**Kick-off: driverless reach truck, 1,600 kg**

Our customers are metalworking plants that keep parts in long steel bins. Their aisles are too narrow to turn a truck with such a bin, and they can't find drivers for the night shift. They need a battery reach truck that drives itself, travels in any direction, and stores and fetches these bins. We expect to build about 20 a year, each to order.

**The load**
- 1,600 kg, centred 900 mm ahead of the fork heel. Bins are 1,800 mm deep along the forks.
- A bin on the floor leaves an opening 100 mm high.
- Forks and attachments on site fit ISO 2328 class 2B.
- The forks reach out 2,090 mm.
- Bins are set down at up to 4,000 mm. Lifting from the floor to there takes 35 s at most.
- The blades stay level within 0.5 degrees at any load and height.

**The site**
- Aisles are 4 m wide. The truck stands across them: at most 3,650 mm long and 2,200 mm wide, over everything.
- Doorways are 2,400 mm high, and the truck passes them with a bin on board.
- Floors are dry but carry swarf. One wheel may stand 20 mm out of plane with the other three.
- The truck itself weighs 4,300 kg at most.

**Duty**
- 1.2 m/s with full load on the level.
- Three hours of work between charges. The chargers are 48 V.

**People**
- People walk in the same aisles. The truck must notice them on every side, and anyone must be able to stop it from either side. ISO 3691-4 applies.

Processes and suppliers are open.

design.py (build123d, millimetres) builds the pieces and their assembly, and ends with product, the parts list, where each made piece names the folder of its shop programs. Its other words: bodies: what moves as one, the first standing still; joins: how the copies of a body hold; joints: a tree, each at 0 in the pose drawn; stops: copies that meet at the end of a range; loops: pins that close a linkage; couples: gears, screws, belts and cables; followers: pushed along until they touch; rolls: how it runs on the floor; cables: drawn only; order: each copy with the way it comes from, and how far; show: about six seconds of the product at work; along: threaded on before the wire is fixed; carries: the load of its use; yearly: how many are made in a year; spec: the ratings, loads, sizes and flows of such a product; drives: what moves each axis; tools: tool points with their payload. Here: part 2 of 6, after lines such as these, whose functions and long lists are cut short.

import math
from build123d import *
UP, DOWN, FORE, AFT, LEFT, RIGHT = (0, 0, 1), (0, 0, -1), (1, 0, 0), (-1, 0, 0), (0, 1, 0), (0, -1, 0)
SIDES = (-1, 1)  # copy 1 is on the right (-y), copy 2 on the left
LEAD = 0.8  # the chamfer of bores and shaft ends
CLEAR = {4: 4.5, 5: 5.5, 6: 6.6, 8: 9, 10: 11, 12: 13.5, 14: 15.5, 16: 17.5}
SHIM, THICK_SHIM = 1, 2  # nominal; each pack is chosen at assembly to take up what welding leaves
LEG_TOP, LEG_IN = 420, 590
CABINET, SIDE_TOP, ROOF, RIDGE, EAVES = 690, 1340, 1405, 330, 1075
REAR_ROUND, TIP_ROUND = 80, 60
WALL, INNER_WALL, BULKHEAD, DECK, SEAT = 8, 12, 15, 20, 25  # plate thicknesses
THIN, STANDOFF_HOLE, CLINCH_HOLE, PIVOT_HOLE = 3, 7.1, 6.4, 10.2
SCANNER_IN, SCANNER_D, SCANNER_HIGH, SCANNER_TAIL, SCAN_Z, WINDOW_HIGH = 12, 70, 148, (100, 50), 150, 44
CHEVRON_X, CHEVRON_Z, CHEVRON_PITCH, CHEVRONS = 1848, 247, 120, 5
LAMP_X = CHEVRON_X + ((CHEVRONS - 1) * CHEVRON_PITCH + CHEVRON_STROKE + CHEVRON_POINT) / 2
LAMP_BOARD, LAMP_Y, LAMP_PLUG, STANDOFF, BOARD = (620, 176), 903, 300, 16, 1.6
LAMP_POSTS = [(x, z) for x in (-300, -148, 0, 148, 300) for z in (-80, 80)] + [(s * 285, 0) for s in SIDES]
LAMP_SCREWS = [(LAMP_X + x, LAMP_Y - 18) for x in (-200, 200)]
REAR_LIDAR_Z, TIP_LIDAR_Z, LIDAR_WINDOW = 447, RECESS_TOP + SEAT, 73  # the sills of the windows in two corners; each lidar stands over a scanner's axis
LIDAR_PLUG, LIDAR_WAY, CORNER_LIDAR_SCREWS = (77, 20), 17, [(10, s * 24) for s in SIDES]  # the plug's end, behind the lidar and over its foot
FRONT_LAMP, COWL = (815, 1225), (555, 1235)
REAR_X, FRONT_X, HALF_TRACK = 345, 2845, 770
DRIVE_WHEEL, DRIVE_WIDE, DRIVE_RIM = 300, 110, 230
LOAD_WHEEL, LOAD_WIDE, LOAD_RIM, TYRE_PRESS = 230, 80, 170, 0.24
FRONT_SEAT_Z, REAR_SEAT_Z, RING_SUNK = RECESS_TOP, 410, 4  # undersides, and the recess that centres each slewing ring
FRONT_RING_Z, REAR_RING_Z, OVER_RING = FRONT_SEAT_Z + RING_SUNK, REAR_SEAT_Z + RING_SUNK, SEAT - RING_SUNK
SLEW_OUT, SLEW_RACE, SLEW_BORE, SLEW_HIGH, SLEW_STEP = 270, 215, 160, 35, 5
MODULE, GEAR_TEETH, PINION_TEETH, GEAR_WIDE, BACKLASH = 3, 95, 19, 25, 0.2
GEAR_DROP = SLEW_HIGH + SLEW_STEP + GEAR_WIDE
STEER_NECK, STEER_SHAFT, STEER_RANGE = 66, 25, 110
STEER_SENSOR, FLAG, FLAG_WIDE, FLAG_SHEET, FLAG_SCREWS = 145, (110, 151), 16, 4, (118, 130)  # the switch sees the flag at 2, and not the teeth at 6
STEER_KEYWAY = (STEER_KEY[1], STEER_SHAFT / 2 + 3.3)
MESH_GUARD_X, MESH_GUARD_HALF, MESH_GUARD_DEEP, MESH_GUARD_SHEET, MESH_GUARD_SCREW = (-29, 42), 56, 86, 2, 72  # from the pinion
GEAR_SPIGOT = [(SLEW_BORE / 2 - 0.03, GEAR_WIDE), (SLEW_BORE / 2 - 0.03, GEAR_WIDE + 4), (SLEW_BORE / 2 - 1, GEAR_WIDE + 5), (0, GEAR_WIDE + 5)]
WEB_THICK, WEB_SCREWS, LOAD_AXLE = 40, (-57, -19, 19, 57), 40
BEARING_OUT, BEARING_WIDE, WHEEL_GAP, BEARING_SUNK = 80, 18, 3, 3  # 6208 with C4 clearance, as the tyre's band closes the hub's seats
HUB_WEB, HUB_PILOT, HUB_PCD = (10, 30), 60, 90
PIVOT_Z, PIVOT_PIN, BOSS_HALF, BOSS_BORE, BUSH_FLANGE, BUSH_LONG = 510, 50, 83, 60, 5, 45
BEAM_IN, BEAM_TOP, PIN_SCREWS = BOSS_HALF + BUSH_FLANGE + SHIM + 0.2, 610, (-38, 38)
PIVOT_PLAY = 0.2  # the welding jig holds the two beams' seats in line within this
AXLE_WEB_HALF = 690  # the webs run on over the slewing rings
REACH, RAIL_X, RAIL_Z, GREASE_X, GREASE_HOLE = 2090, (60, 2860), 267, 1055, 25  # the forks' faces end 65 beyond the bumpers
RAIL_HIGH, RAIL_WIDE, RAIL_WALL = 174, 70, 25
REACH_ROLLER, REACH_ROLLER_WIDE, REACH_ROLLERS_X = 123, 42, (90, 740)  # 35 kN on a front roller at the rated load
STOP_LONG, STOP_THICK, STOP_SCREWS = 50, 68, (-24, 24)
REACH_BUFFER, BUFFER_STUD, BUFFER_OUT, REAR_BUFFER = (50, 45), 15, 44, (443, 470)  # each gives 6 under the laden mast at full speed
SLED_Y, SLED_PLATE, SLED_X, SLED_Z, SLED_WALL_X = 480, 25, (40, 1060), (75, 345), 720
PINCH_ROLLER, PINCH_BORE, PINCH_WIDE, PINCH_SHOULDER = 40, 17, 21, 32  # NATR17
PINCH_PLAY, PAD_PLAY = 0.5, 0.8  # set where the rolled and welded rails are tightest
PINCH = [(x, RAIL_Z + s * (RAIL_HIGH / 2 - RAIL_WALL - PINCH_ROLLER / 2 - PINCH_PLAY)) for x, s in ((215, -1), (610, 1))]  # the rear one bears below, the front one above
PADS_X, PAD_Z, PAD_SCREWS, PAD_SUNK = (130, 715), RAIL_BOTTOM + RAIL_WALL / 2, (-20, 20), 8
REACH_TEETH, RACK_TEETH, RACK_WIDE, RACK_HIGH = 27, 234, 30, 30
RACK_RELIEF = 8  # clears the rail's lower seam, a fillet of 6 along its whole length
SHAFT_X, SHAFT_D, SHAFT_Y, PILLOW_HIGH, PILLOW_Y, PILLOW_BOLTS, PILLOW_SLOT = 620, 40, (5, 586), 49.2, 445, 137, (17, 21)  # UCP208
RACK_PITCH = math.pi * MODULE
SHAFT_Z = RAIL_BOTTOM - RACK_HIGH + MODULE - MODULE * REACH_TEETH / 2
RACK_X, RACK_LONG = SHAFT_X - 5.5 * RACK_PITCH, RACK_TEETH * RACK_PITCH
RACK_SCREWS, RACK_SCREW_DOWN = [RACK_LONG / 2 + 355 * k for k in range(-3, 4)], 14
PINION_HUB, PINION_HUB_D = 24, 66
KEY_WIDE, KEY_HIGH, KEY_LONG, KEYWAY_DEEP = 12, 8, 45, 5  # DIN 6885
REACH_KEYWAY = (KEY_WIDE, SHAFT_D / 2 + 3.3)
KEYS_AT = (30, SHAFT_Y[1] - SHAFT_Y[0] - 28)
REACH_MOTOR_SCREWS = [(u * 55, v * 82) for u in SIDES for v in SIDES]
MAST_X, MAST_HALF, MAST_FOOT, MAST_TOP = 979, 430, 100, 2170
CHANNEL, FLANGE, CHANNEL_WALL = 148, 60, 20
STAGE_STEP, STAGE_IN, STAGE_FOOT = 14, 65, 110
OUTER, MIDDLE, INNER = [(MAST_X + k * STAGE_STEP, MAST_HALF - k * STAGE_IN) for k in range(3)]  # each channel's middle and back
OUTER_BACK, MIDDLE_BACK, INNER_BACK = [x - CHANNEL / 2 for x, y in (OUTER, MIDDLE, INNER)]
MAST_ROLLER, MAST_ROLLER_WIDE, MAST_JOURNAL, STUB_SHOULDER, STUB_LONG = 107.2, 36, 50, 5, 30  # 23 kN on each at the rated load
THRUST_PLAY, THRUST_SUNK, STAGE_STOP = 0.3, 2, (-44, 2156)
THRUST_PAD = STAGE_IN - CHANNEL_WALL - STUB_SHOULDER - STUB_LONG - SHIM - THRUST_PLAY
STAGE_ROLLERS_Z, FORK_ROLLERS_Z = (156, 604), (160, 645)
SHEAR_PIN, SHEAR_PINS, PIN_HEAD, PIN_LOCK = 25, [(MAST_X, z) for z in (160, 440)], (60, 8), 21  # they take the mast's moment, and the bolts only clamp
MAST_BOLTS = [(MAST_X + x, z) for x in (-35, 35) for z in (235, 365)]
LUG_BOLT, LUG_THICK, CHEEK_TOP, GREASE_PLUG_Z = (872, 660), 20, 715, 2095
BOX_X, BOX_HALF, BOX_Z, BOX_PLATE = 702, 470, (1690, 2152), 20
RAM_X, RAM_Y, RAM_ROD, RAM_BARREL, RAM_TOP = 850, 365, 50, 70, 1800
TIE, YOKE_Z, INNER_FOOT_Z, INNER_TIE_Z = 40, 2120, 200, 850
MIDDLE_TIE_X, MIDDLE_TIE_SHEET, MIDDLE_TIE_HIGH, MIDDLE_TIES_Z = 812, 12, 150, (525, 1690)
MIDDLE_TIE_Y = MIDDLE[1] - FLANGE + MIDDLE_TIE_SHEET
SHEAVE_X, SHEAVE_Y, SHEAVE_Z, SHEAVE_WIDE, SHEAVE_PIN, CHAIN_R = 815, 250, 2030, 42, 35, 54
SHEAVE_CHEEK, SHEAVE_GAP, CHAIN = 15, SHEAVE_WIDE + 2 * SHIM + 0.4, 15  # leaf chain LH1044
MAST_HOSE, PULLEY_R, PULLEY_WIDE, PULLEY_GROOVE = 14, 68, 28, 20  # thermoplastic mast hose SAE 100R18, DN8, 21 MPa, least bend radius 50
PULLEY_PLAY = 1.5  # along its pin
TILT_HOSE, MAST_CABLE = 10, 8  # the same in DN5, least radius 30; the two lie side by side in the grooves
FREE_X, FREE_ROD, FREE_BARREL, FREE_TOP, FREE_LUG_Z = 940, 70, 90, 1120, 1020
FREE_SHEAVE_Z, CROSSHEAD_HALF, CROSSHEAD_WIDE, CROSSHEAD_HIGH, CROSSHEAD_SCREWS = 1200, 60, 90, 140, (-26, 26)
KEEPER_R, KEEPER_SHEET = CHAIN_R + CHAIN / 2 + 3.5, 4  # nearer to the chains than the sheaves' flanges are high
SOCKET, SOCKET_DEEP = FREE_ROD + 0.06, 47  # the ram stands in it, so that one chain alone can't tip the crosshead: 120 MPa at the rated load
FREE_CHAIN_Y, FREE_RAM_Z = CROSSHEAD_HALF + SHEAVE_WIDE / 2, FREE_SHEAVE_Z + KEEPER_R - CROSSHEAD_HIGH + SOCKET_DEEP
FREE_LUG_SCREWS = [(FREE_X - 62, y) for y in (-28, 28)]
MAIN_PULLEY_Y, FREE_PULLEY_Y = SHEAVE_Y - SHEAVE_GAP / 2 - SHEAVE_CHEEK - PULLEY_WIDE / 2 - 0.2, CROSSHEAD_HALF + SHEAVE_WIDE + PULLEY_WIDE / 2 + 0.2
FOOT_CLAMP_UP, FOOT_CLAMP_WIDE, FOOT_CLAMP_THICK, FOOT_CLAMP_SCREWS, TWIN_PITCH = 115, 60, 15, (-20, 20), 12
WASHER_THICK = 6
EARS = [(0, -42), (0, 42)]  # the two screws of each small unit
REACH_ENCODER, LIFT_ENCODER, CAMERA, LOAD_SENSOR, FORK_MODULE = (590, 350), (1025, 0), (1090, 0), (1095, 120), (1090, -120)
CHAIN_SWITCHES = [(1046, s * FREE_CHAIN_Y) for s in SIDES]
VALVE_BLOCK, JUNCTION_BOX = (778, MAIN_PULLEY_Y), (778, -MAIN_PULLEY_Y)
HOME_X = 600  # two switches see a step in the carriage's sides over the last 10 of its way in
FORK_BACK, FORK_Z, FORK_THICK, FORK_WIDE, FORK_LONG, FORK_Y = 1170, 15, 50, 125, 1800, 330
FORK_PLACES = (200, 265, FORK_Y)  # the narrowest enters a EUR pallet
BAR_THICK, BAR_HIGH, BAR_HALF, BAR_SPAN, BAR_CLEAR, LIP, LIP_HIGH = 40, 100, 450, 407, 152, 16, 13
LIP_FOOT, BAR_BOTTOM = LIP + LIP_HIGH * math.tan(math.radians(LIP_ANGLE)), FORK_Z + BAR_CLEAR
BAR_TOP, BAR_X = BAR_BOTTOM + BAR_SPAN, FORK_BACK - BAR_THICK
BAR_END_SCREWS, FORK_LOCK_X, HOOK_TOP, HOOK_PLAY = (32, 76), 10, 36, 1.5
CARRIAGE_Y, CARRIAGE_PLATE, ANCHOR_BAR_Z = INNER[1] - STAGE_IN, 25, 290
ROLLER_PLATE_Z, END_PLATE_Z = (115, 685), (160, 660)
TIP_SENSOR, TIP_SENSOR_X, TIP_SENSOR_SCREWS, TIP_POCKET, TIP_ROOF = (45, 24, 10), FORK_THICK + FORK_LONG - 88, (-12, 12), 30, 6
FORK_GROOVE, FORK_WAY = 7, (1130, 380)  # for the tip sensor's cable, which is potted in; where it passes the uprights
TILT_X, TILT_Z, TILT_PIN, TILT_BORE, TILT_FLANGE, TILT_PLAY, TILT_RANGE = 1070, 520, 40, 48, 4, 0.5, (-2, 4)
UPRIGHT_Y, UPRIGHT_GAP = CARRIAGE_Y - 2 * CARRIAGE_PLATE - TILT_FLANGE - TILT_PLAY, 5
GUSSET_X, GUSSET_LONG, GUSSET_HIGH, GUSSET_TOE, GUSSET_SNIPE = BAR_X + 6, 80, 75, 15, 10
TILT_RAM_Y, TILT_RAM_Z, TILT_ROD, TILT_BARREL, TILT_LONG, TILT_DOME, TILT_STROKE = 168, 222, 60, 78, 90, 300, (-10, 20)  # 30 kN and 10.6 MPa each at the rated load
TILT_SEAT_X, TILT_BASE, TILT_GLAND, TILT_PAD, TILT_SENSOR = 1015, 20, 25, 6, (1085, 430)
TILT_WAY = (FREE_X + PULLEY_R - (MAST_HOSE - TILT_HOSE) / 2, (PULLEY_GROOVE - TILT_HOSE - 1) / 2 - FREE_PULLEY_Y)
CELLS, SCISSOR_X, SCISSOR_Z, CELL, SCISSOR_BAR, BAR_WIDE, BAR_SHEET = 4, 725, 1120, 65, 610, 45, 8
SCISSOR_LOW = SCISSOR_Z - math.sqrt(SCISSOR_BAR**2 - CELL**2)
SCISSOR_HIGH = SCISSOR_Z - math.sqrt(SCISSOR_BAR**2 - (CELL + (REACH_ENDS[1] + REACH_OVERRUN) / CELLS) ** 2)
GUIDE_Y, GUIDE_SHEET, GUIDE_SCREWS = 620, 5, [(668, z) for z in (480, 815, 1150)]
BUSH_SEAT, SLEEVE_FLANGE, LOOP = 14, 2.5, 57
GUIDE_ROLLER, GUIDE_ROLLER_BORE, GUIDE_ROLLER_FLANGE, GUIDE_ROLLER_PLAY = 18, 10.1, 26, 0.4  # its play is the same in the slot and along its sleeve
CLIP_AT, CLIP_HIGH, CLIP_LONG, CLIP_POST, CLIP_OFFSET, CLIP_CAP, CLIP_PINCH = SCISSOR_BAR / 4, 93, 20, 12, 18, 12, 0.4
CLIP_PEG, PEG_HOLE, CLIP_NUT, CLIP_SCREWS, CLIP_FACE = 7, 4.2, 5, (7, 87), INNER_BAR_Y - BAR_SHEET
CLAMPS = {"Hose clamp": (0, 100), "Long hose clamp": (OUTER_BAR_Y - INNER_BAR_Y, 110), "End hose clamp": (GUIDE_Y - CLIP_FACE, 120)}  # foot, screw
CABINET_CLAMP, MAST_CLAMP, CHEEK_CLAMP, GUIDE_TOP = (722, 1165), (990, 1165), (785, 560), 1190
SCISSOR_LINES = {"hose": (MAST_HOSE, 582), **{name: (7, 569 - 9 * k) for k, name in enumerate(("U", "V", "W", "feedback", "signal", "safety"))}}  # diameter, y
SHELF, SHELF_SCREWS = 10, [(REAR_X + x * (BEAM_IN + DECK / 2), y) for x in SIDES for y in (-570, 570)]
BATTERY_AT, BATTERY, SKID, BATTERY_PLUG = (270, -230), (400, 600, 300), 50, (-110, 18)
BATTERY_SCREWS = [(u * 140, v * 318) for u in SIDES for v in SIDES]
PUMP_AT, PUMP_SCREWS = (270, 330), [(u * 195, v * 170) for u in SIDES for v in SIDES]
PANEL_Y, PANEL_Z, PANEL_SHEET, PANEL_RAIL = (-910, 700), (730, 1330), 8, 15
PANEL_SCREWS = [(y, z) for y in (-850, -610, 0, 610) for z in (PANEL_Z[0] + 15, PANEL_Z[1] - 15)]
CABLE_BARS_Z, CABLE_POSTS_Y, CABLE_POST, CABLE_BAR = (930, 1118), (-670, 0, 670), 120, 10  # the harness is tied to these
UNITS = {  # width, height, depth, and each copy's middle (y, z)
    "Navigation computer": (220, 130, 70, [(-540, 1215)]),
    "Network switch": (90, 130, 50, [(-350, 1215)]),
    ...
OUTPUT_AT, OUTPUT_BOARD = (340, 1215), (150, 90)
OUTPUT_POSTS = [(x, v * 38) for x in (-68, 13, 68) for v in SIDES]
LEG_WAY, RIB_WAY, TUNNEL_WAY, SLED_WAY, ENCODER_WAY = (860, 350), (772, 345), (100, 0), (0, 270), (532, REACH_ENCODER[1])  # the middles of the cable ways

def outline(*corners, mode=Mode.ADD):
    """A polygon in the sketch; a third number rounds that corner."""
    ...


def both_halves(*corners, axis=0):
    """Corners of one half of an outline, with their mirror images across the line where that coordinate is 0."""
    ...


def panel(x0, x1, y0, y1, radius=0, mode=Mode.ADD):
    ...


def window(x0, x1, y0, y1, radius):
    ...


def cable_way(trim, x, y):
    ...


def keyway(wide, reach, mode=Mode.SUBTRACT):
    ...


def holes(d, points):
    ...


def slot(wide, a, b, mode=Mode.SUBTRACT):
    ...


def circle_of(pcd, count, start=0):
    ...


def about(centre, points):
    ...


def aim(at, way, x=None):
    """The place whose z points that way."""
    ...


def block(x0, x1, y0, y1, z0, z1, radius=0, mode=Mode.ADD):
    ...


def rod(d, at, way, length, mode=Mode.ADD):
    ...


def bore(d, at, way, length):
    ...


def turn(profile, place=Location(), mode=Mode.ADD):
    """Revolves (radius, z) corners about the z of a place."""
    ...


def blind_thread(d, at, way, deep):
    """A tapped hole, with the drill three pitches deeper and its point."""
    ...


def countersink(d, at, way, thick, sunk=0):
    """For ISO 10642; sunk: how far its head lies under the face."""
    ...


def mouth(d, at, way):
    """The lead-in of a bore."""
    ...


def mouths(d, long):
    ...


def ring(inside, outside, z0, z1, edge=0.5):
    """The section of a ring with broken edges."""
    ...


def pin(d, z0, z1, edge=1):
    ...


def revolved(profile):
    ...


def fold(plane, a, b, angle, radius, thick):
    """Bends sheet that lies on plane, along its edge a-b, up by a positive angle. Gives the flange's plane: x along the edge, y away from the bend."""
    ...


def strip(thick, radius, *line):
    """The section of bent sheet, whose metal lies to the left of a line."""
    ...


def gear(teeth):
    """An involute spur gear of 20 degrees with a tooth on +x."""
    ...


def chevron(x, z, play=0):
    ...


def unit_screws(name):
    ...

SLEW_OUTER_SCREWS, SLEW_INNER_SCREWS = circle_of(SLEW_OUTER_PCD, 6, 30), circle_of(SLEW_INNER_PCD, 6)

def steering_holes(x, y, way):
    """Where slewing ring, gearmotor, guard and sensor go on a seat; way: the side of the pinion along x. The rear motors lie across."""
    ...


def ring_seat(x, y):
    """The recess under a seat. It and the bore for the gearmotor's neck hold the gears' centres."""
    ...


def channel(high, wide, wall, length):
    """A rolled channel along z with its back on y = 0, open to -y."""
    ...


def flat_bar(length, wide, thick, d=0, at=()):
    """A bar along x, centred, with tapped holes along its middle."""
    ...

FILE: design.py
def lidar_bracket(corner):
    """Shelf, back and roof that line the window in a corner of that radius. Its origin is on the sill, under the lidar; +x points outward."""
    t, centre, half = THIN, (corner - SCANNER_IN) * math.sqrt(2), (corner - WALL) / math.sqrt(2) - 0.5
    back, face, high = half - t - centre, corner - centre, LIDAR_WINDOW - 0.5
    with BuildPart() as bracket:
        with BuildSketch():
            outline(*both_halves((back + t, half), (face, half, 10), (32, 32, 8), axis=1))
            holes(CLEAR[4], CORNER_LIDAR_SCREWS)
        extrude(amount=t)
        with BuildSketch(wall := fold(Plane.XY, (back + t, -half), (back + t, half), 90, t, t)):
            panel(0, 2 * half, 0, high - 4 * t)
            holes(LIDAR_WAY, [(half, LIDAR_PLUG[1] - t)])
        extrude(amount=t)
        with BuildSketch(fold(wall, (0, high - 4 * t), (2 * half, high - 4 * t), 90, t, t)):
            outline((0, 0), (2 * half, 0), (2 * half, face - back - t, 12), (0, face - back - t, 12))
        extrude(amount=t)
    return bracket.part


def make_lidar_bracket():
    return lidar_bracket(TIP_ROUND)


def make_rear_lidar_bracket():
    return lidar_bracket(REAR_ROUND)


def make_chevron_lens():
    with BuildPart() as lens:
        with BuildSketch():
            outline(*chevron(0, 0, 0.3))
        extrude(amount=WALL)
    return lens.part


def make_diffuser():
    return flat_bar(LAMP_BOARD[0], LAMP_BOARD[1] + 10, 3)


def make_lamp_carrier():
    """Hangs under the leg's top. Its origin lies behind the middle of the board; y is up."""
    top, half = LEG_TOP - WALL - CHEVRON_Z, LAMP_BOARD[0] / 2
    with BuildPart() as carrier:
        with BuildSketch():
            panel(-half, half, -LAMP_BOARD[1] / 2 - 4, top - 2 * THIN)
            holes(STANDOFF_HOLE, LAMP_POSTS)
            for x in (-225, 0, 225):
                window(x - 50, x + 50, 98, 135, 12)
        extrude(amount=THIN)
        with BuildSketch(fold(Plane.XY, (-half, top - 2 * THIN), (half, top - 2 * THIN), -90, THIN, THIN)):
            panel(0, 2 * half, 0, 28)
            holes(CLINCH_HOLE, [(half + x - LAMP_X, LAMP_Y - y - THIN) for x, y in LAMP_SCREWS])
        extrude(amount=THIN)
    return carrier.part


def bare_board(size, posts):
    with BuildPart() as board:
        with BuildSketch():
            Rectangle(*size)
            holes(4.3, posts)
        extrude(amount=BOARD)
    return board.part


def make_lamp_board():
    return bare_board(LAMP_BOARD, LAMP_POSTS)


def make_output_board():
    return bare_board(OUTPUT_BOARD, OUTPUT_POSTS)


def make_shelf():
    with BuildPart() as shelf:
        with BuildSketch():
            panel(50, 520, -LEG_IN, LEG_IN, 10)
            holes(CLEAR[10], SHELF_SCREWS)
            holes(8, about(BATTERY_AT, BATTERY_SCREWS) + about(PUMP_AT, PUMP_SCREWS))
        extrude(amount=SHELF)
    return shelf.part


def make_electrical_panel():
    """x is the truck's y, y is up, and the units stand on z = 0."""
    with BuildPart() as plate:
        with BuildSketch():
            panel(*PANEL_Y, *PANEL_Z, 10)
            holes(CLEAR[8], PANEL_SCREWS)
            holes(CLEAR[6], [(y, z) for y in CABLE_POSTS_Y for z in CABLE_BARS_Z])
            holes(5, [(y - u, z + v) for name in UNITS for y, z in UNITS[name][3] for u, v in unit_screws(name)])
            holes(STANDOFF_HOLE, [(OUTPUT_AT[0] - u, OUTPUT_AT[1] + v) for u, v in OUTPUT_POSTS])
            window(COWL[0] - 60, COWL[0] + 60, COWL[1] - 35, COWL[1] + 35, 20)
        extrude(amount=PANEL_SHEET)
    return plate.part


def make_cable_post():
    return tapped_pin(18, CABLE_POST, 6)


def make_cable_bar():
    with BuildPart() as bar:
        with BuildSketch():
            Rectangle(2 * CABLE_POSTS_Y[-1] + 24, 20)
        extrude(amount=CABLE_BAR)
        for x in CABLE_POSTS_Y:
            countersink(6, (x, 0, CABLE_BAR), DOWN, CABLE_BAR)
    return bar.part




def make_axle_plate():
    with BuildPart() as plate:
        with BuildSketch():
            outline(*both_halves((-BOSS_HALF, LEG_IN, 10), (-170, 660, 20), (-170, 850, 30), (-90, 912, 30), (110, 912, 30), (245, 850, 20), (245, 690, 20), (BOSS_HALF, LEG_IN, 10), axis=1))
            for s in SIDES:
                steering_holes(0, s * HALF_TRACK, 1)
        extrude(amount=SEAT)
        for s in SIDES:
            ring_seat(0, s * HALF_TRACK)
    return plate.part


def make_axle_web():
    foot = REAR_SEAT_Z + SEAT - PIVOT_Z
    with BuildPart() as web:
        with BuildSketch():
            outline(*both_halves((AXLE_WEB_HALF, foot), (AXLE_WEB_HALF, foot + 25), (100, 75, 200)))
            holes(90.4, [(0, 0)])
        extrude(amount=DECK)
    return web.part


def make_axle_boss():
    return revolved(ring(BOSS_BORE, 90, -BOSS_HALF, BOSS_HALF, 1))


def make_axle_pin():
    r, long = (PIVOT_PIN - PIVOT_PLAY) / 2, 2 * (BEAM_IN + DECK) + 3
    with BuildPart() as bolt:
        turn([(0, -10), (49, -10), (50, -9), (50, 0), (r, 0), (r, long - 2), (r - 2, long), (0, long)])
        for y in PIN_SCREWS:
            bore(CLEAR[8], (y, 0, -10), UP, 10)
    return bolt.part


def flag_threads():
    for r in FLAG_SCREWS:
        blind_thread(4, (-r, 0, GEAR_WIDE), DOWN, 10)


def make_steering_flag():
    """Lies on a ring gear, and is under the switch when the wheel is set for sideways travel."""
    with BuildPart() as flag:
        with BuildSketch():
            panel(-FLAG[1], -FLAG[0], -FLAG_WIDE / 2, FLAG_WIDE / 2, 2)
        extrude(amount=FLAG_SHEET)
        for r in FLAG_SCREWS:
            countersink(4, (-r, 0, FLAG_SHEET), DOWN, FLAG_SHEET)
    return flag.part


def make_rear_steering_gear():
    with BuildPart() as wheel:
        with BuildSketch():
            gear(GEAR_TEETH)
            holes(SLEW_BORE, [(0, 0)])
            holes(CLEAR[10], SLEW_INNER_SCREWS)
        extrude(amount=GEAR_WIDE)
        mouths(SLEW_BORE, GEAR_WIDE)
        flag_threads()
    return wheel.part


def make_front_steering_gear():
    with BuildPart() as wheel:
        with BuildSketch():
            gear(GEAR_TEETH)
            holes(10, SLEW_INNER_SCREWS)
        extrude(amount=GEAR_WIDE)
        turn([(0, GEAR_WIDE), *GEAR_SPIGOT])
        for y in WEB_SCREWS:
            bore(CLEAR[12], (0, y, 0), UP, GEAR_WIDE + 5)
        flag_threads()
    return wheel.part


def make_steering_pinion():
    with BuildPart() as pinion:
        with BuildSketch():
            gear(PINION_TEETH)
            holes(STEER_SHAFT, [(0, 0)])
            keyway(*STEER_KEYWAY)
        extrude(amount=GEAR_WIDE + 3)
        mouths(STEER_SHAFT, GEAR_WIDE + 3)
    return pinion.part


def make_pinion_washer():
    return revolved(ring(CLEAR[8], 34, 0, 4))


def make_mesh_guard():
    """Hangs under a seat, round the pinion and its mesh; +x points away from the ring gear, and the floor's underside is on z = 0."""
    t, (near, far), half, deep = MESH_GUARD_SHEET, MESH_GUARD_X, MESH_GUARD_HALF, MESH_GUARD_DEEP
    with BuildPart() as guard:
        with BuildSketch(Plane.YZ.offset(near)):
            strip(t, t, *both_halves((-half - 26, deep - t), (-half, deep - t), (-half, 0)))
        extrude(amount=far - near)
        block(far, far + t, 3 * t - half, half - 3 * t, 0, t)
        with BuildSketch(fold(Plane.XY, (far + t, half - 3 * t), (far + t, 3 * t - half), 90, t, t)):
            panel(0, 2 * (half - 3 * t), 0, deep - 4 * t)
        extrude(amount=t)
        for s in SIDES:
            bore(CLEAR[6], (0, s * MESH_GUARD_SCREW, deep), DOWN, t)
    return guard.part


def make_swivel_web():
    """Stands between the twin wheels; its origin is on their axle."""
    top = FRONT_RING_Z - GEAR_DROP - LOAD_WHEEL / 2
    with BuildPart() as web:
        with BuildSketch():
            outline(*both_halves((50, -50, 20), (72, top - 10), (72, top)))
            holes(LOAD_AXLE, [(0, 0)])
        extrude(amount=WEB_THICK)
        mouth(LOAD_AXLE, (0, 0, WEB_THICK), DOWN)
        for y in WEB_SCREWS:
            blind_thread(12, (y, top, WEB_THICK / 2), RIGHT, 24)
    return web.part


def tapped_pin(d, length, thread=12):
    with BuildPart() as shaft:
        turn(pin(d, 0, length))
        blind_thread(thread, (0, 0, 0), UP, 2 * thread)
        blind_thread(thread, (0, 0, length), DOWN, 2 * thread)
    return shaft.part


LOAD_STACK = WEB_THICK / 2 + WHEEL_GAP + LOAD_WIDE - BEARING_SUNK  # from the web's middle to the outer bearing's face


def make_wheel_axle():
    return tapped_pin(LOAD_AXLE - 0.02, 2 * LOAD_STACK - 1)


def make_short_spacer():
    return revolved(ring(LOAD_AXLE + 0.3, 50, 0, WHEEL_GAP + BEARING_SUNK))


def make_long_spacer():
    return revolved(ring(LOAD_AXLE + 0.3, 50, 0, LOAD_WIDE - 2 * (BEARING_SUNK + BEARING_WIDE)))


def make_end_washer():
    return revolved(ring(CLEAR[12], 50, 0, WASHER_THICK))


def make_load_wheel_hub():
    rim, seat, deep, w = (LOAD_RIM + TYRE_PRESS) / 2, BEARING_OUT / 2 - 0.01, BEARING_SUNK + BEARING_WIDE, LOAD_WIDE
    return revolved([(seat + 1, 0), (rim - 1.5, 0), (rim, 1.5), (rim, w - 1.5), (rim - 1.5, w), (seat + 1, w), (seat, w - 1), (seat, w - deep), (seat - 4, w - deep), (seat - 4, deep), (seat, deep), (seat, 1)])


def make_drive_wheel_hub():
    rim, w, (near, far), pilot = (DRIVE_RIM + TYRE_PRESS) / 2, DRIVE_WIDE / 2, HUB_WEB, HUB_PILOT / 2
    with BuildPart() as hub:
        turn([(rim - 15, -w), (rim - 1.5, -w), (rim, 1.5 - w), (rim, w - 1.5), (rim - 1.5, w), (rim - 15, w), (rim - 20, far), (pilot + 1, far), (pilot, far - 1), (pilot, near), (rim - 22, near)])
        for x, y in circle_of(HUB_PCD, 5):
            bore(CLEAR[12], (x, y, near), UP, far - near)
    return hub.part


# Reach carriage


def make_carriage_side():
    (x0, x1), (z0, z1), tail = SLED_X, SLED_Z, SHAFT_Z + 35
    with BuildPart() as plate:
        with BuildSketch():
            outline((x0, tail, 25), (SLED_WALL_X - 30, tail, 15), (SLED_WALL_X - 30, z0), (x1, z0), (x1, z1, 30), (HOME_X - 10, z1), (HOME_X - 10, z1 - 12, 6), (x0, z1 - 12, 20))
            holes(50.4, [(x, RAIL_Z) for x in REACH_ROLLERS_X])
            holes(CLEAR[16], PINCH)  # wide for their M12, so that the pinch rollers can be set
            holes(6, [(x + u, PAD_Z) for x in PADS_X for u in PAD_SCREWS])
            holes(32, [(x, z) for x, z in MAST_BOLTS if z < z1])  # for the key
            holes(PIN_HEAD[0] + 6, SHEAR_PINS[:1])  # for reamer and pin
        extrude(amount=SLED_PLATE)
    return plate.part


def make_carriage_wall():
    with BuildPart() as plate:
        with BuildSketch():
            panel(-SLED_Y, SLED_Y, *SLED_Z)
            cable_way("Carriage trim", *SLED_WAY)
        extrude(amount=DECK)
    return plate.part


def make_carriage_floor():
    with BuildPart() as plate:
        with BuildSketch():
            panel(SLED_WALL_X + DECK, SLED_X[1], -SLED_Y, SLED_Y)
            holes(34, [(RAM_X, s * RAM_Y) for s in SIDES])
            for s in SIDES:  # the inner stage's lower rollers sink into these as the chains wear
                window(MIDDLE[0] - 38, MIDDLE[0] + 38, *sorted((s * (INNER[1] - 2), s * (INNER[1] + 48))), 12)
            holes(5, about(LIFT_ENCODER, EARS) + about(VALVE_BLOCK, EARS) + about(JUNCTION_BOX, EARS))
        extrude(amount=MAST_FOOT - SLED_Z[0])
    return plate.part


def make_carriage_deck():
    with BuildPart() as plate:
        with BuildSketch():
            panel(SHAFT_X - 100, SLED_WALL_X, -SLED_Y, SLED_Y)
            holes(14, [(SHAFT_X + u * PILLOW_BOLTS / 2, s * PILLOW_Y) for u in SIDES for s in SIDES])
            holes(10, about((SHAFT_X, 0), REACH_MOTOR_SCREWS))
        extrude(amount=DECK)
    return plate.part


def make_mast_cheek():
    x0 = SLED_WALL_X + DECK
    with BuildPart() as plate:
        with BuildSketch():
            outline((x0, MAST_FOOT), (SLED_X[1], MAST_FOOT), (SLED_X[1], 480, 35), (OUTER_BACK - 3, 480, 15), (OUTER_BACK - 3, CHEEK_TOP, 10), (805, CHEEK_TOP, 20), (x0, 600, 20))
            holes(CLEAR[16], [*MAST_BOLTS, LUG_BOLT])
            holes(SHEAR_PIN, SHEAR_PINS)
            holes(6, about((PIN_LOCK, 0), SHEAR_PINS))
            clamp_holes(CHEEK_CLAMP, (0, CLIP_PEG))
        extrude(amount=SLED_PLATE)
    return plate.part


SHEAR_PIN_OUTLINE = [*pin(SHEAR_PIN + 0.03, -SLED_PLATE - SHIM - CHANNEL_WALL + 1, 0)[:3], ((SHEAR_PIN + 0.03) / 2, 0), (PIN_HEAD[0] / 2, 0), *pin(PIN_HEAD[0], 0, PIN_HEAD[1], 1.5)[3:]]


def make_shear_pin():
    """Its origin is under its head, which a screw holds to the cheek; the thread is for a puller."""
    with BuildPart() as dowel:
        turn(SHEAR_PIN_OUTLINE)
        blind_thread(12, (0, 0, PIN_HEAD[1]), DOWN, 16)
        countersink(6, (PIN_LOCK, 0, PIN_HEAD[1]), DOWN, PIN_HEAD[1])
    return dowel.part


def shim(x0, x1, y0, y1, thick, d, points, pins=()):
    with BuildPart() as sheet:
        with BuildSketch():
            panel(x0, x1, y0, y1, 5)
            holes(CLEAR[d], points)
            if pins:
                holes(SHEAR_PIN + 2, pins)
        extrude(amount=thick)
    return sheet.part


def make_cheek_shim():
    return shim(OUTER_BACK, OUTER_BACK + CHANNEL, 120, 475, SHIM, 16, MAST_BOLTS, SHEAR_PINS)


def make_pad_shim():
    return shim(-35, 35, -RAIL_WALL / 2, RAIL_WALL / 2, THICK_SHIM, 6, [(u, 0) for u in PAD_SCREWS])


def make_pillow_shim():
    return shim(-92, 92, -27, 27, THICK_SHIM, 14, [(u * PILLOW_BOLTS / 2, 0) for u in SIDES])


def make_motor_shim():
    return shim(-70, 70, -96, 96, THICK_SHIM, 10, REACH_MOTOR_SCREWS)


def stub_outline(spigot, sunk, collar, shoulder, journal, long):
    a, b, c = spigot / 2, collar / 2, journal / 2 + 0.01
    return [(0, -sunk), (a - 1, -sunk), (a, 1 - sunk), (a, 0), (b, 0), (b, shoulder - 1), (b - 1, shoulder), (c, shoulder), (c, shoulder + long - 1), (c - 1, shoulder + long), (0, shoulder + long)]


REACH_SHOULDER = LEG_IN - RAIL_WALL - 2 - REACH_ROLLER_WIDE - SLED_Y - SLED_PLATE


def make_reach_stub():
    return revolved(stub_outline(50, SLED_PLATE - 3, 76, REACH_SHOULDER, 60, REACH_ROLLER_WIDE - 2))


PINCH_STUB = [(0, 0), (14.5, 0), (15, 0.5), (15, PINCH_SHOULDER), (PINCH_BORE / 2 + 0.01, PINCH_SHOULDER), *pin(PINCH_BORE + 0.02, 0, PINCH_SHOULDER + PINCH_WIDE - 1)[3:]]


def make_pinch_stub():
    with BuildPart() as post:
        turn(PINCH_STUB)
        blind_thread(12, (0, 0, 0), UP, 21)
    return post.part


PAD_THICK = LEG_IN - RAIL_WIDE - SLED_Y - SLED_PLATE - THICK_SHIM - PAD_PLAY


def make_side_pad():
    with BuildPart() as pad:
        with BuildSketch():
            Rectangle(70, RAIL_WALL)
            holes(CLEAR[6], [(u, 0) for u in PAD_SCREWS])
        extrude(amount=PAD_THICK)
        for u in PAD_SCREWS:
            bore(11, (u, 0, PAD_THICK), DOWN, PAD_SUNK)
    return pad.part


def make_reach_stop():
    with BuildPart() as stop:
        with BuildSketch():
            Rectangle(STOP_LONG, 100)
            holes(CLEAR[12], [(0, v) for v in STOP_SCREWS])
        extrude(amount=STOP_THICK)
        blind_thread(10, (-STOP_LONG / 2, 0, BUFFER_OUT), FORE, BUFFER_STUD + 3)
    return stop.part

def make_rack():
    """Along x, with its back on z = 0 and its teeth up."""
    lean, half = math.tan(math.radians(20)), RACK_PITCH / 4 + BACKLASH / 2
    root, low, high = RACK_HIGH - 2.25 * MODULE, half - 1.25 * MODULE * lean, half + MODULE * lean
    gaps = [(x + u, z) for x in ((k + 0.5) * RACK_PITCH for k in range(RACK_TEETH)) for u, z in ((-high, RACK_HIGH), (-low, root), (low, root), (high, RACK_HIGH))]
    with BuildPart() as rack:
        with BuildSketch(Plane.XZ):
            outline((0, 0), (0, RACK_HIGH), *gaps, (RACK_LONG, RACK_HIGH), (RACK_LONG, 0))
            holes(CLEAR[8], [(x, RACK_SCREW_DOWN) for x in RACK_SCREWS])
        extrude(amount=RACK_WIDE / 2, both=True)
        chamfer(rack.edges().group_by(Axis.Z)[0].sort_by(Axis.Y)[-1], RACK_RELIEF)
    return rack.part


def make_reach_pinion():
    wide = RACK_WIDE - 2
    with BuildPart() as pinion:
        with BuildSketch():
            gear(REACH_TEETH)
        extrude(amount=wide)
        rod(PINION_HUB_D, (0, 0, wide), UP, PINION_HUB)
        with BuildSketch():
            Circle(SHAFT_D / 2)
            keyway(*REACH_KEYWAY, Mode.ADD)
        extrude(amount=wide + PINION_HUB, mode=Mode.SUBTRACT)
        mouths(SHAFT_D, wide + PINION_HUB)
        bore(8, (SHAFT_D / 2, 0, wide + PINION_HUB / 2), FORE, 15)
    return pinion.part


def make_half_shaft():
    with BuildPart() as shaft:
        turn(pin(SHAFT_D, 0, SHAFT_Y[1] - SHAFT_Y[0], LEAD), aim((0, 0, 0), FORE))
        with BuildSketch(Plane.XY.offset(SHAFT_D / 2 - KEYWAY_DEEP)):
            with Locations(*[(x, 0) for x in KEYS_AT]):
                SlotOverall(KEY_LONG, KEY_WIDE)
        extrude(amount=KEYWAY_DEEP, mode=Mode.SUBTRACT)
    return shaft.part


# Mast. Each channel's back faces +y; those on the right are turned half round. Their insides are left bare and greased.


def mast_channel(foot, holes_at, side):
    """holes_at: (d, x from its middle, height) each."""
    with BuildPart() as upright:
        channel(CHANNEL, FLANGE, CHANNEL_WALL, MAST_TOP - foot)
        for d, x, z in holes_at:
            bore(d, (side * x, 0, z - foot), RIGHT, CHANNEL_WALL)
    return upright.part


STAGE_HOLES = [*[(25, -STAGE_STEP, z) for z in STAGE_ROLLERS_Z], (12, *STAGE_STOP)]


def make_outer_channel():
    return mast_channel(MAST_FOOT, [*[(16, x - MAST_X, z) for x, z in MAST_BOLTS], *[(SHEAR_PIN, x - MAST_X, z) for x, z in SHEAR_PINS], (20, 0, GREASE_PLUG_Z)], 1)


def make_stage_channel_right():
    return mast_channel(STAGE_FOOT, STAGE_HOLES, -1)


def make_stage_channel_left():
    return mast_channel(STAGE_FOOT, STAGE_HOLES, 1)


MAST_STUB = stub_outline(24.9, CHANNEL_WALL - 3, 66, STUB_SHOULDER, MAST_JOURNAL, STUB_LONG)


def make_mast_stub():
    with BuildPart() as post:
        turn(MAST_STUB)
        blind_thread(6, (0, 0, STUB_SHOULDER + STUB_LONG), DOWN, 12)
    return post.part


THRUST_PAD_OUTLINE = pin(MAST_JOURNAL - 0.2, 0, THRUST_PAD, LEAD)


def make_thrust_pad():
    """Stands out of a roller's bore, and takes the side forces on the channel's web."""
    with BuildPart() as pad:
        turn(THRUST_PAD_OUTLINE)
        countersink(6, (0, 0, THRUST_PAD), DOWN, THRUST_PAD, THRUST_SUNK)
    return pad.part


# The outer stage's plates keep clear of the middle stage's foot and ties
RAM_RIM = [(OUTER_BACK, MAST_HALF), (OUTER_BACK, MAST_HALF - FLANGE), (MIDDLE_BACK - BOX_PLATE - 3, MAST_HALF - FLANGE), (MIDDLE_BACK - BOX_PLATE - 3, MIDDLE_TIE_Y + 3, 10), (MIDDLE_TIE_X - 7, MIDDLE_TIE_Y + 3, 5)]


def make_mast_foot():
    with BuildPart() as plate:
        with BuildSketch():
            outline(*RAM_RIM, (RAM_RIM[-1][0], MAST_HALF, 20))
            holes(CLEAR[16], [(RAM_X, RAM_Y)])
        extrude(amount=BOX_PLATE)
    return plate.part


def make_mast_lug():
    with BuildPart() as lug:
        with BuildSketch():
            outline((LUG_BOLT[0] - 26, LUG_BOLT[1] - 45, 15), (OUTER_BACK, LUG_BOLT[1] - 45), (OUTER_BACK, LUG_BOLT[1] + 45), (LUG_BOLT[0] - 26, LUG_BOLT[1] + 45, 15))
            holes(16, [LUG_BOLT])
        extrude(amount=LUG_THICK)
    return lug.part


BOX_RIM = [(BOX_X, BOX_HALF, 45), (MAST_X + CHANNEL / 2, BOX_HALF, 15), (MAST_X + CHANNEL / 2, MAST_HALF)]


def make_mast_collar():
    """Ties the outer channels, steadies the rams and anchors the main chains."""
    with BuildPart() as plate:
        with BuildSketch():
            outline(*both_halves(*BOX_RIM, *RAM_RIM, axis=1))
            holes(RAM_BARREL + 0.6, [(RAM_X, s * RAM_Y) for s in SIDES])
            holes(CLEAR[16], [(SHEAVE_X - CHAIN_R, s * SHEAVE_Y) for s in SIDES])
            holes(30, [(SHEAVE_X - PULLEY_R, s * MAIN_PULLEY_Y) for s in SIDES])
        extrude(amount=BOX_PLATE)
    return plate.part


def make_mast_crown():
    with BuildPart() as plate:
        with BuildSketch():
            outline(*both_halves(*BOX_RIM, (SHEAVE_X - PULLEY_R - 13, MAST_HALF, 15), axis=1))
        extrude(amount=BOX_PLATE)
    return plate.part


def make_mast_box_side():
    with BuildPart() as plate:
        with BuildSketch():
            panel(BOX_X + 15, OUTER_BACK + 10, BOX_Z[0] + BOX_PLATE, BOX_Z[1])
            slot(48, (848, 1825), (848, 1965))
        extrude(amount=WALL)
    return plate.part


def make_mast_box_back():
    return flat_bar(2 * MAST_HALF, BOX_Z[1] - BOX_Z[0] - BOX_PLATE, WALL)


def make_middle_foot():
    return flat_bar(2 * MIDDLE[1], 70, BOX_PLATE)


def make_middle_tie():
    """Bridges the middle channels behind the inner stage, against racking in sideways travel."""
    with BuildPart() as tie:
        with BuildSketch():
            strip(MIDDLE_TIE_SHEET, 26, *both_halves((MIDDLE_BACK, MIDDLE_TIE_Y), (MIDDLE_TIE_X, MIDDLE_TIE_Y), axis=1))
        extrude(amount=MIDDLE_TIE_HIGH)
    return tie.part


def make_middle_yoke():
    """The rams push it, and the main sheaves hang from it."""
    with BuildPart() as plate:
        with BuildSketch():
            outline(*both_halves((762, 335, 20), (815, 405, 20), (898, 405), (898, MIDDLE[1]), (MIDDLE_BACK, MIDDLE[1]), (MIDDLE_BACK, MIDDLE[1] - FLANGE), (SHEAVE_X + 30, MIDDLE[1] - FLANGE, 10), axis=1))
        extrude(amount=TIE)
        for s in SIDES:
            bore(CLEAR[16], (RAM_X, s * RAM_Y, 0), UP, TIE)
    return plate.part


def make_sheave_cheek():
    with BuildPart() as plate:
        with BuildSketch():
            outline((-30, -38, 25), (30, -38, 25), (30, YOKE_Z - SHEAVE_Z), (-45, YOKE_Z - SHEAVE_Z))
            holes(SHEAVE_PIN, [(0, 0)])
        extrude(amount=SHEAVE_CHEEK)
    return plate.part


def make_inner_foot():
    """Carries the free-lift ram, and hangs on the main chains."""
    with BuildPart() as plate:
        with BuildSketch():
            outline(*both_halves((SHEAVE_X + 34, 280, 15), (INNER_BACK - 20, 280, 5), (INNER_BACK - 20, INNER[1]), (INNER_BACK, INNER[1]), (INNER_BACK, 52, 5), (FREE_X + 50, 52, 20), axis=1))
        extrude(amount=TIE)
        for at in [(FREE_X, 0), *[(SHEAVE_X + CHAIN_R, s * SHEAVE_Y) for s in SIDES]]:
            bore(CLEAR[16], (*at, 0), UP, TIE)
    return plate.part


def make_hose_lug():
    """Stands on the inner stage's foot. Its origin is between its clamp's screws; y is up."""
    with BuildPart() as lug:
        with BuildSketch():
            outline(*both_halves((FOOT_CLAMP_WIDE / 2, -FOOT_CLAMP_UP), (FOOT_CLAMP_WIDE / 2, CLIP_LONG / 2, 5)))
            holes(6, [(x, 0) for x in FOOT_CLAMP_SCREWS])
        extrude(amount=WALL)
    return lug.part


def make_inner_tie():
    clear = SHEAVE_X + PULLEY_R + 12  # it passes the main pulleys
    with BuildPart() as plate:
        with BuildSketch():
            outline(*both_halves((862, 100, 15), (clear, 100, 10), (clear, INNER[1]), (INNER_BACK, INNER[1]), (INNER_BACK, 48), (FREE_X - 48, 48, 40), axis=1))
            holes(CLEAR[8], FREE_LUG_SCREWS)
        extrude(amount=BOX_PLATE)
    return plate.part


def make_inner_head():
    return flat_bar(2 * INNER[1], 80, BOX_PLATE)


MAIN_PIN_LONG = SHEAVE_GAP + 2 * SHEAVE_CHEEK + PULLEY_WIDE + PULLEY_PLAY
FREE_PIN_LONG = 2 * (CROSSHEAD_HALF + SHEAVE_WIDE) + PULLEY_WIDE + PULLEY_PLAY


def make_sheave_pin():
    return tapped_pin(SHEAVE_PIN - 0.03, MAIN_PIN_LONG)


def make_crosshead_pin():
    return tapped_pin(SHEAVE_PIN - 0.02, FREE_PIN_LONG)


def make_hose_pulley():
    r, w, g, tread, rim = SHEAVE_PIN / 2 + 0.05, PULLEY_WIDE / 2, PULLEY_GROOVE / 2, PULLEY_R - MAST_HOSE / 2, PULLEY_R + MAST_HOSE / 2
    return revolved([(r, -w), (rim, -w), (rim, -g), (tread, -g), (tread, g), (rim, g), (rim, w), (r, w)])


def make_crosshead():
    """Its origin is on the sheaves' pin; y is up."""
    foot = (0, KEEPER_R - CROSSHEAD_HIGH, 0)
    with BuildPart() as head:
        with BuildSketch():
            panel(-CROSSHEAD_WIDE / 2, CROSSHEAD_WIDE / 2, foot[1], KEEPER_R)
            holes(SHEAVE_PIN, [(0, 0)])
        extrude(amount=CROSSHEAD_HALF, both=True)
        mouth(SHEAVE_PIN, (0, 0, CROSSHEAD_HALF), DOWN)
        bore(SOCKET, foot, LEFT, SOCKET_DEEP)
        mouth(SOCKET, foot, LEFT)
        for x in CROSSHEAD_SCREWS:
            bore(CLEAR[8], (x, KEEPER_R, 0), RIGHT, CROSSHEAD_HIGH)
    return head.part


def make_chain_keeper():
    """Hoods both free-lift sheaves, so that a slack chain stays between their flanges. Its origin is on their pin; y is up."""
    with BuildPart() as keeper:
        with BuildSketch():
            strip(KEEPER_SHEET, KEEPER_R - CROSSHEAD_WIDE / 2, *both_halves((-KEEPER_R, -10), (-KEEPER_R, KEEPER_R)))
        extrude(amount=CROSSHEAD_HALF + SHEAVE_WIDE - 1, both=True)
        for x in CROSSHEAD_SCREWS:
            bore(CLEAR[8], (x, KEEPER_R, 0), LEFT, KEEPER_SHEET)
    return keeper.part


# Fork carriage


def make_roller_plate():
    """Its ear carries the tilt pin; above and below, the forks' hooks pass."""
    x0, ear, low, high, (z0, z1) = INNER[0] - 41, BAR_X - 15, BAR_X - 35, BAR_X - 25, ROLLER_PLATE_Z
    with BuildPart() as plate:
        with BuildSketch():
            outline((x0, z0, 20), (low, z0, 20), (low, TILT_Z - 85, 30), (ear, TILT_Z - 45, 30), (ear, TILT_Z + 25, 20), (high, TILT_Z + 45, 20), (high, z1, 40), (x0, z1, 20))
            holes(25.3, [(INNER[0], z) for z in FORK_ROLLERS_Z])
            holes(TILT_BORE, [(TILT_X, TILT_Z)])
        extrude(amount=CARRIAGE_PLATE)
    return plate.part


def make_anchor_bar():
    half = CARRIAGE_Y - CARRIAGE_PLATE
    with BuildPart() as plate:
        with BuildSketch():
            outline(*both_halves((FREE_X + 58, 56, 10), (FREE_X + 30, 56), (FREE_X + 30, 150), (FREE_X + 45, half), (BAR_X - 35, half), (BAR_X - 15, UPRIGHT_Y - 8), axis=1))
            holes(CLEAR[16], [(FREE_X + CHAIN_R, s * FREE_CHAIN_Y) for s in SIDES])
            holes(5, [p for at in (CAMERA, LOAD_SENSOR, FORK_MODULE, *CHAIN_SWITCHES) for p in about(at, EARS)])
            holes(CLEAR[12], [TILT_WAY])
        extrude(amount=CARRIAGE_PLATE)
    return plate.part


def make_tilt_seat():
    """Fills the corner between a roller plate and the anchor bar, behind a tilt ram; its seam on the roller plate lies at its back."""
    with BuildPart() as plate:
        with BuildSketch():
            low, inner, outer = TILT_RAM_Z - TILT_BARREL / 2 - 5, TILT_RAM_Y - TILT_BARREL / 2 - 4, CARRIAGE_Y - CARRIAGE_PLATE
            outline((inner, low, 30), (outer, low), (outer, ANCHOR_BAR_Z), (inner, ANCHOR_BAR_Z))
            holes(CLEAR[12], [(TILT_RAM_Y, TILT_RAM_Z)])
        extrude(amount=CARRIAGE_PLATE)
    return plate.part


def make_tilt_upright():
    """Joins the bars and hangs on the tilt pin. If the forks are caught from below, its heel meets the anchor bar at 6 degrees."""
    low, high, front, crown = BAR_BOTTOM + BAR_HIGH, BAR_TOP - BAR_HIGH, FORK_BACK - 4, TILT_Z + 45
    heel, sole = TILT_X - 70, ANCHOR_BAR_Z + CARRIAGE_PLATE + UPRIGHT_GAP
    with BuildPart() as plate:
        with BuildSketch():
            outline((heel, sole, 10), (BAR_X, sole, 8), (BAR_X, low), (front, low), (front, high), (BAR_X, high), (BAR_X, crown - 20), (BAR_X - 25, crown, 10), (TILT_X - 45, crown, 35))
            holes(TILT_PIN, [(TILT_X, TILT_Z)])
            holes(30, [FORK_WAY])
            holes(5, about(TILT_SENSOR, EARS))
        extrude(amount=CARRIAGE_PLATE)
        bore(8, (TILT_X, crown, CARRIAGE_PLATE / 2), RIGHT, crown - TILT_Z)
    return plate.part


def make_tilt_gusset():
    """Stands on the lower bar at each side of an upright, fillet-welded all round; its sniped corner clears the upright's seam."""
    with BuildPart() as plate:
        with BuildSketch():
            outline((GUSSET_SNIPE, 0), (GUSSET_LONG, 0), (GUSSET_LONG, GUSSET_TOE), (GUSSET_TOE, GUSSET_HIGH), (0, GUSSET_HIGH), (0, GUSSET_SNIPE))
        extrude(amount=CARRIAGE_PLATE)
    return plate.part


def make_tilt_pin():
    """Along x. The inner channels shut it in at both ends."""
    with BuildPart() as shaft:
        turn(pin(TILT_PIN, 0, 2 * CARRIAGE_Y - 2, LEAD), aim((0, 0, 0), FORE))
    return shaft.part


def make_tilt_pad():
    return flat_bar(70, 64, TILT_PAD)


def make_fork_bar():
    """Along x, with its back on y = 0 and its lip up; the lower bar is the same one turned over."""
    with BuildPart() as bar:
        with BuildSketch(Plane.YZ):  # ISO 2328 class 2
            outline((0, 0), (BAR_THICK, 0), (BAR_THICK, BAR_HIGH), (BAR_THICK - LIP, BAR_HIGH), (BAR_THICK - LIP_FOOT, BAR_HIGH - LIP_HIGH), (0, BAR_HIGH - LIP_HIGH))
        extrude(amount=BAR_HALF, both=True)
        for s in SIDES:
            for y in FORK_PLACES:
                blind_thread(10, (s * y, FORK_LOCK_X, BAR_HIGH - LIP_HIGH), DOWN, 20)
            for down in BAR_END_SCREWS:
                blind_thread(12, (s * BAR_HALF, BAR_THICK / 2, BAR_HIGH - down), (-s, 0, 0), 22)
    return bar.part


END_PLATE_SCREWS = [(BAR_X + BAR_THICK / 2, z) for down in BAR_END_SCREWS for z in (BAR_TOP - down, BAR_BOTTOM + down)]


def make_carriage_end_plate():
    z0, z1 = END_PLATE_Z
    with BuildPart() as plate:
        with BuildSketch():
            outline((1090, z0, 15), (1180, z0, 15), (1218, 300, 30), (1218, z1, 45), (1090, z1, 10))
            holes(CLEAR[12], END_PLATE_SCREWS)
            slot(36, (1165, 345), (1165, 440))
            holes(26, [(1118, 500)])
        extrude(amount=INNER_WALL)
    return plate.part


# The middle line of the cable's groove: in from the shank's back, and down one side where bending doesn't strain it; then under the blade to the sensor
FORK_LINE = [(-FORK_GROOVE, FORK_WAY[1] - FORK_Z), (FORK_THICK / 2, FORK_WAY[1] - FORK_Z), (FORK_THICK / 2, FORK_THICK / 2), (FORK_THICK + FORK_LONG / 2, FORK_THICK / 2), (TIP_SENSOR_X - 160, FORK_THICK - 13)]
POCKET_X = TIP_SENSOR_X - 70


def make_fork():
    """A forged fork arm to ISO 2330, with hooks to ISO 2328 class 2B. Its origin is under the heel's back."""
    top, low, t, back = BAR_TOP - FORK_Z, BAR_CLEAR - 3, FORK_THICK, -52
    with BuildPart() as fork:
        with BuildSketch():
            outline((0, 0, 60), (t + FORK_LONG / 2, 0), (t + FORK_LONG, t - 16), (t + FORK_LONG, t - 4), (t + FORK_LONG - 60, t), (t, t, 25), (t, top + 54, 12), (0, top + 54), (-8, top + HOOK_TOP),
                    (back, top + HOOK_TOP), (back, top - LIP_HIGH), (-LIP_FOOT - HOOK_PLAY, top - LIP_HIGH), (-LIP - HOOK_PLAY / 2, top + 2), (0, top + 2),
                    (0, low), (-LIP - 1, low), (-LIP_FOOT - 1, low + LIP_HIGH), (back, low + LIP_HIGH), (back, low - 25), (0, low - 45))
        extrude(amount=FORK_WIDE)
        bore(CLEAR[12], (FORK_LOCK_X - BAR_THICK, top + HOOK_TOP, FORK_WIDE / 2), RIGHT, HOOK_TOP + LIP_HIGH)  # wide for its M10, so that the hook bears and not the screw
        with BuildSketch():  # groove
            for a, b in zip(FORK_LINE, FORK_LINE[1:]):
                slot(FORK_GROOVE, a, b, Mode.ADD)
            for corner, v in zip(FORK_LINE[1:3], SIDES):
                outline(corner, (corner[0] + v * 20, corner[1]), (corner[0], corner[1] + v * 20))
        extrude(amount=FORK_GROOVE, mode=Mode.SUBTRACT)
        with BuildSketch(Plane.XZ):
            slot(FORK_GROOVE, (FORK_LINE[-1][0] - 6, 0), (POCKET_X + 6, FORK_WIDE / 2), Mode.ADD)
            panel(POCKET_X - 15, t + FORK_LONG + 10, (FORK_WIDE - TIP_POCKET) / 2, (FORK_WIDE + TIP_POCKET) / 2, 6)
        extrude(amount=TIP_ROOF - t, mode=Mode.SUBTRACT)
        block(t + FORK_LONG - 60, t + FORK_LONG, 0, t, (FORK_WIDE - TIP_POCKET) / 2, (FORK_WIDE + TIP_POCKET) / 2, mode=Mode.SUBTRACT)
        for x in TIP_SENSOR_SCREWS:
            countersink(4, (TIP_SENSOR_X + x, t, FORK_WIDE / 2), RIGHT, TIP_ROOF)
    return fork.part


# Scissor


def clamp_holes(at, peg, d=5):
    holes(d, [at])
    holes(PEG_HOLE, about(at, [peg]))


def scissor_bar(d, rise):
    with BuildPart() as bar:
        with BuildSketch():
            SlotCenterToCenter(SCISSOR_BAR, BAR_WIDE)
            holes(d, [(k * SCISSOR_BAR / 2, 0) for k in (-1, 0, 1)])
            for end in SIDES:
                clamp_holes((end * CLIP_AT, 0), (end * rise * CLIP_PEG, 0))
        extrude(amount=BAR_SHEET)
    return bar.part


def make_outer_scissor_bar():
    return scissor_bar(6, -1)


def make_inner_scissor_bar():
    return scissor_bar(BUSH_SEAT, 1)


def make_scissor_bush():
    a, b = 5.05, BUSH_SEAT / 2 + 0.03
    return revolved([(a, -1), (10, -1), (10, 0), (b, 0), (b, BAR_SHEET + 0.2), (b - 0.3, BAR_SHEET + 0.6), (a, BAR_SHEET + 0.6)])


def sleeve_outline(long):
    return [*pin(16, -SLEEVE_FLANGE, 0, 0.3)[:3], (8, 0), (4.99, 0), *pin(9.98, 0, long, 0.3)[3:]]


def sleeve(long):
    """A screw clamps it to an outer bar; the bush or guide runs free on it."""
    with BuildPart() as journal:
        turn(sleeve_outline(long))
        bore(CLEAR[6], (0, 0, long), DOWN, long + SLEEVE_FLANGE)
    return journal.part


PIVOT_SLEEVE, GUIDE_SLEEVE = BAR_SHEET + 2, GUIDE_SHEET + 0.8


def make_pivot_sleeve():
    return sleeve(PIVOT_SLEEVE)


def make_guide_sleeve():
    return sleeve(GUIDE_SLEEVE)


def make_guide_roller():
    """Turns on a greased pivot sleeve and rolls in the mast guide's slot; its flange keeps the scissor on the guide."""
    a, b, c, tread, long = GUIDE_ROLLER_BORE / 2, GUIDE_ROLLER / 2, GUIDE_ROLLER_FLANGE / 2, GUIDE_SLEEVE - GUIDE_ROLLER_PLAY, PIVOT_SLEEVE - GUIDE_ROLLER_PLAY
    return revolved([(a, 0), (b - 0.3, 0), (b, 0.3), (b, tread), (c, tread), (c, long - LEAD), (c - LEAD, long), (a, long)])


def make_scissor_spacer():
    return revolved(ring(10.1, 20, 0, BAR_SHEET + 0.3))


def guide_holes(x, wide=PIVOT_HOLE):
    holes(PIVOT_HOLE, [(x, SCISSOR_Z)])
    slot(wide, (x, SCISSOR_LOW - 2), (x, SCISSOR_HIGH + 2))


def make_cabinet_guide():
    t, (low, high) = GUIDE_SHEET, (440, GUIDE_TOP)
    with BuildPart() as angle:
        with BuildSketch():
            panel(CABINET + 2 * t, SCISSOR_X + 32, low, high)
            guide_holes(SCISSOR_X)
            clamp_holes(CABINET_CLAMP, (0, -CLIP_PEG), CLEAR[5])
        extrude(amount=t)
        with BuildSketch(fold(Plane.XY, (CABINET + 2 * t, low), (CABINET + 2 * t, high), -90, t, t)):
            panel(0, high - low, 0, 58)
            for u, v in ((z - low, y - GUIDE_Y - 2 * t) for y, z in GUIDE_SCREWS):
                slot(CLEAR[8], (u, v - 3), (u, v + 3))  # to set it in line with the mast's guide
        extrude(amount=t)
    return angle.part


def make_mast_guide():
    t, (low, high), x = GUIDE_SHEET, (486, GUIDE_TOP), SCISSOR_X + CELLS * CELL
    with BuildPart() as angle:
        with BuildSketch():
            panel(x - 55, x + 28, low, high)
            guide_holes(x, GUIDE_ROLLER + GUIDE_ROLLER_PLAY)
            clamp_holes(MAST_CLAMP, (0, CLIP_PEG), CLEAR[5])
        extrude(amount=t)
        with BuildSketch(fold(Plane.XY, (x + 28, high), (x + 28, low), 90, t, t)):
            panel(0, high - low, 0, GUIDE_Y - t - MAST_HALF)
        extrude(amount=t)
    return angle.part


def line_groove(d, place):
    """It is a little smaller than its line, and flares at both ends."""
    r, half = (d - CLIP_PINCH) / 2, CLIP_LONG / 2
    turn([(0, -half), (r + 0.7, -half), (r, 3 - half), (r, half - 3), (r + 0.7, half), (0, half)], place, Mode.SUBTRACT)


def line_grooves(foot):
    for d, y in SCISSOR_LINES.values():
        line_groove(d, aim((0, CLIP_OFFSET, foot + CLIP_FACE - y), FORE, RIGHT))


def clamp_base(name, nut=False):
    """One half of a split clamp. It stands on z = 0, and a peg keeps it from turning; the lines run along x."""
    foot, half = CLAMPS[name][0], CLIP_LONG / 2
    with BuildPart() as base:
        block(-half, half, -CLIP_POST / 2, CLIP_POST / 2, 0, foot + CLIP_HIGH, 2)
        block(-half, half, 0, CLIP_OFFSET, foot + 2, foot + CLIP_HIGH)
        turn(pin(PEG_HOLE - 0.4, -4, 1, 0.5), Pos(CLIP_PEG, 0))
        line_grooves(foot)
        bore(CLEAR[5], (0, 0, 0), UP, foot + CLIP_HIGH)
        if nut:
            hexagon(8.3, foot + CLIP_HIGH - CLIP_NUT, foot + CLIP_HIGH, Mode.SUBTRACT)
        for z in CLIP_SCREWS:
            bore(3, (0, CLIP_OFFSET, foot + z), RIGHT, 12)
    return base.part


def make_hose_clamp():
    return clamp_base("Hose clamp")


def make_long_hose_clamp():
    return clamp_base("Long hose clamp")


def make_end_hose_clamp():
    return clamp_base("End hose clamp", nut=True)


def make_clamp_cap():
    with BuildPart() as cap:
        block(-CLIP_LONG / 2, CLIP_LONG / 2, CLIP_OFFSET, CLIP_OFFSET + CLIP_CAP, 2, CLIP_HIGH)
        fillet(cap.edges().filter_by(Axis.Z).group_by(Axis.Y)[-1], 3)
        line_grooves(0)
        for z in CLIP_SCREWS:
            bore(4, (0, CLIP_OFFSET, z), LEFT, CLIP_CAP)
    return cap.part


def clamp_half(*lines):
    """Two of these make a split clamp. lines: (d, x) each; they run along y, and the halves meet on z = 0."""
    with BuildPart() as half:
        block(-FOOT_CLAMP_WIDE / 2, FOOT_CLAMP_WIDE / 2, -CLIP_LONG / 2, CLIP_LONG / 2, 0, FOOT_CLAMP_THICK, 5)
        for d, x in lines:
            line_groove(d, aim((x, 0, 0), LEFT, DOWN))
        for x in FOOT_CLAMP_SCREWS:
            bore(CLEAR[6], (x, 0, 0), UP, FOOT_CLAMP_THICK)
    return half.part


def make_ram_hose_clamp():
    return clamp_half((MAST_HOSE, 0))


def make_twin_clamp():
    return clamp_half((MAST_CABLE, TWIN_PITCH / 2), (TILT_HOSE, -TWIN_PITCH / 2))


# Standard parts


def hexagon(flats, z0, z1, mode=Mode.ADD):
    with BuildSketch(Plane.XY.offset(z0)) as plan:
        RegularPolygon(flats / 2, 6, major_radius=False)
    extrude(plan.sketch, z1 - z0, mode=mode)


def shank(d, length):
    return [(0, -length), (d / 2 - 0.5, -length), (d / 2, 0.5 - length)]


def make_cap_screw(d, length):
    head, key = {4: (7, 3), 5: (8.5, 4), 6: (10, 5), 8: (13, 6), 10: (16, 8), 12: (18, 10), 14: (21, 12), 16: (24, 14)}[d]
    with BuildPart() as screw:
        turn([*shank(d, length), (d / 2, 0), (head / 2, 0), (head / 2, 0.9 * d), (head / 2 - 0.1 * d, d), (0, d)])
        hexagon(key, 0.45 * d, d, Mode.SUBTRACT)
    return screw.part
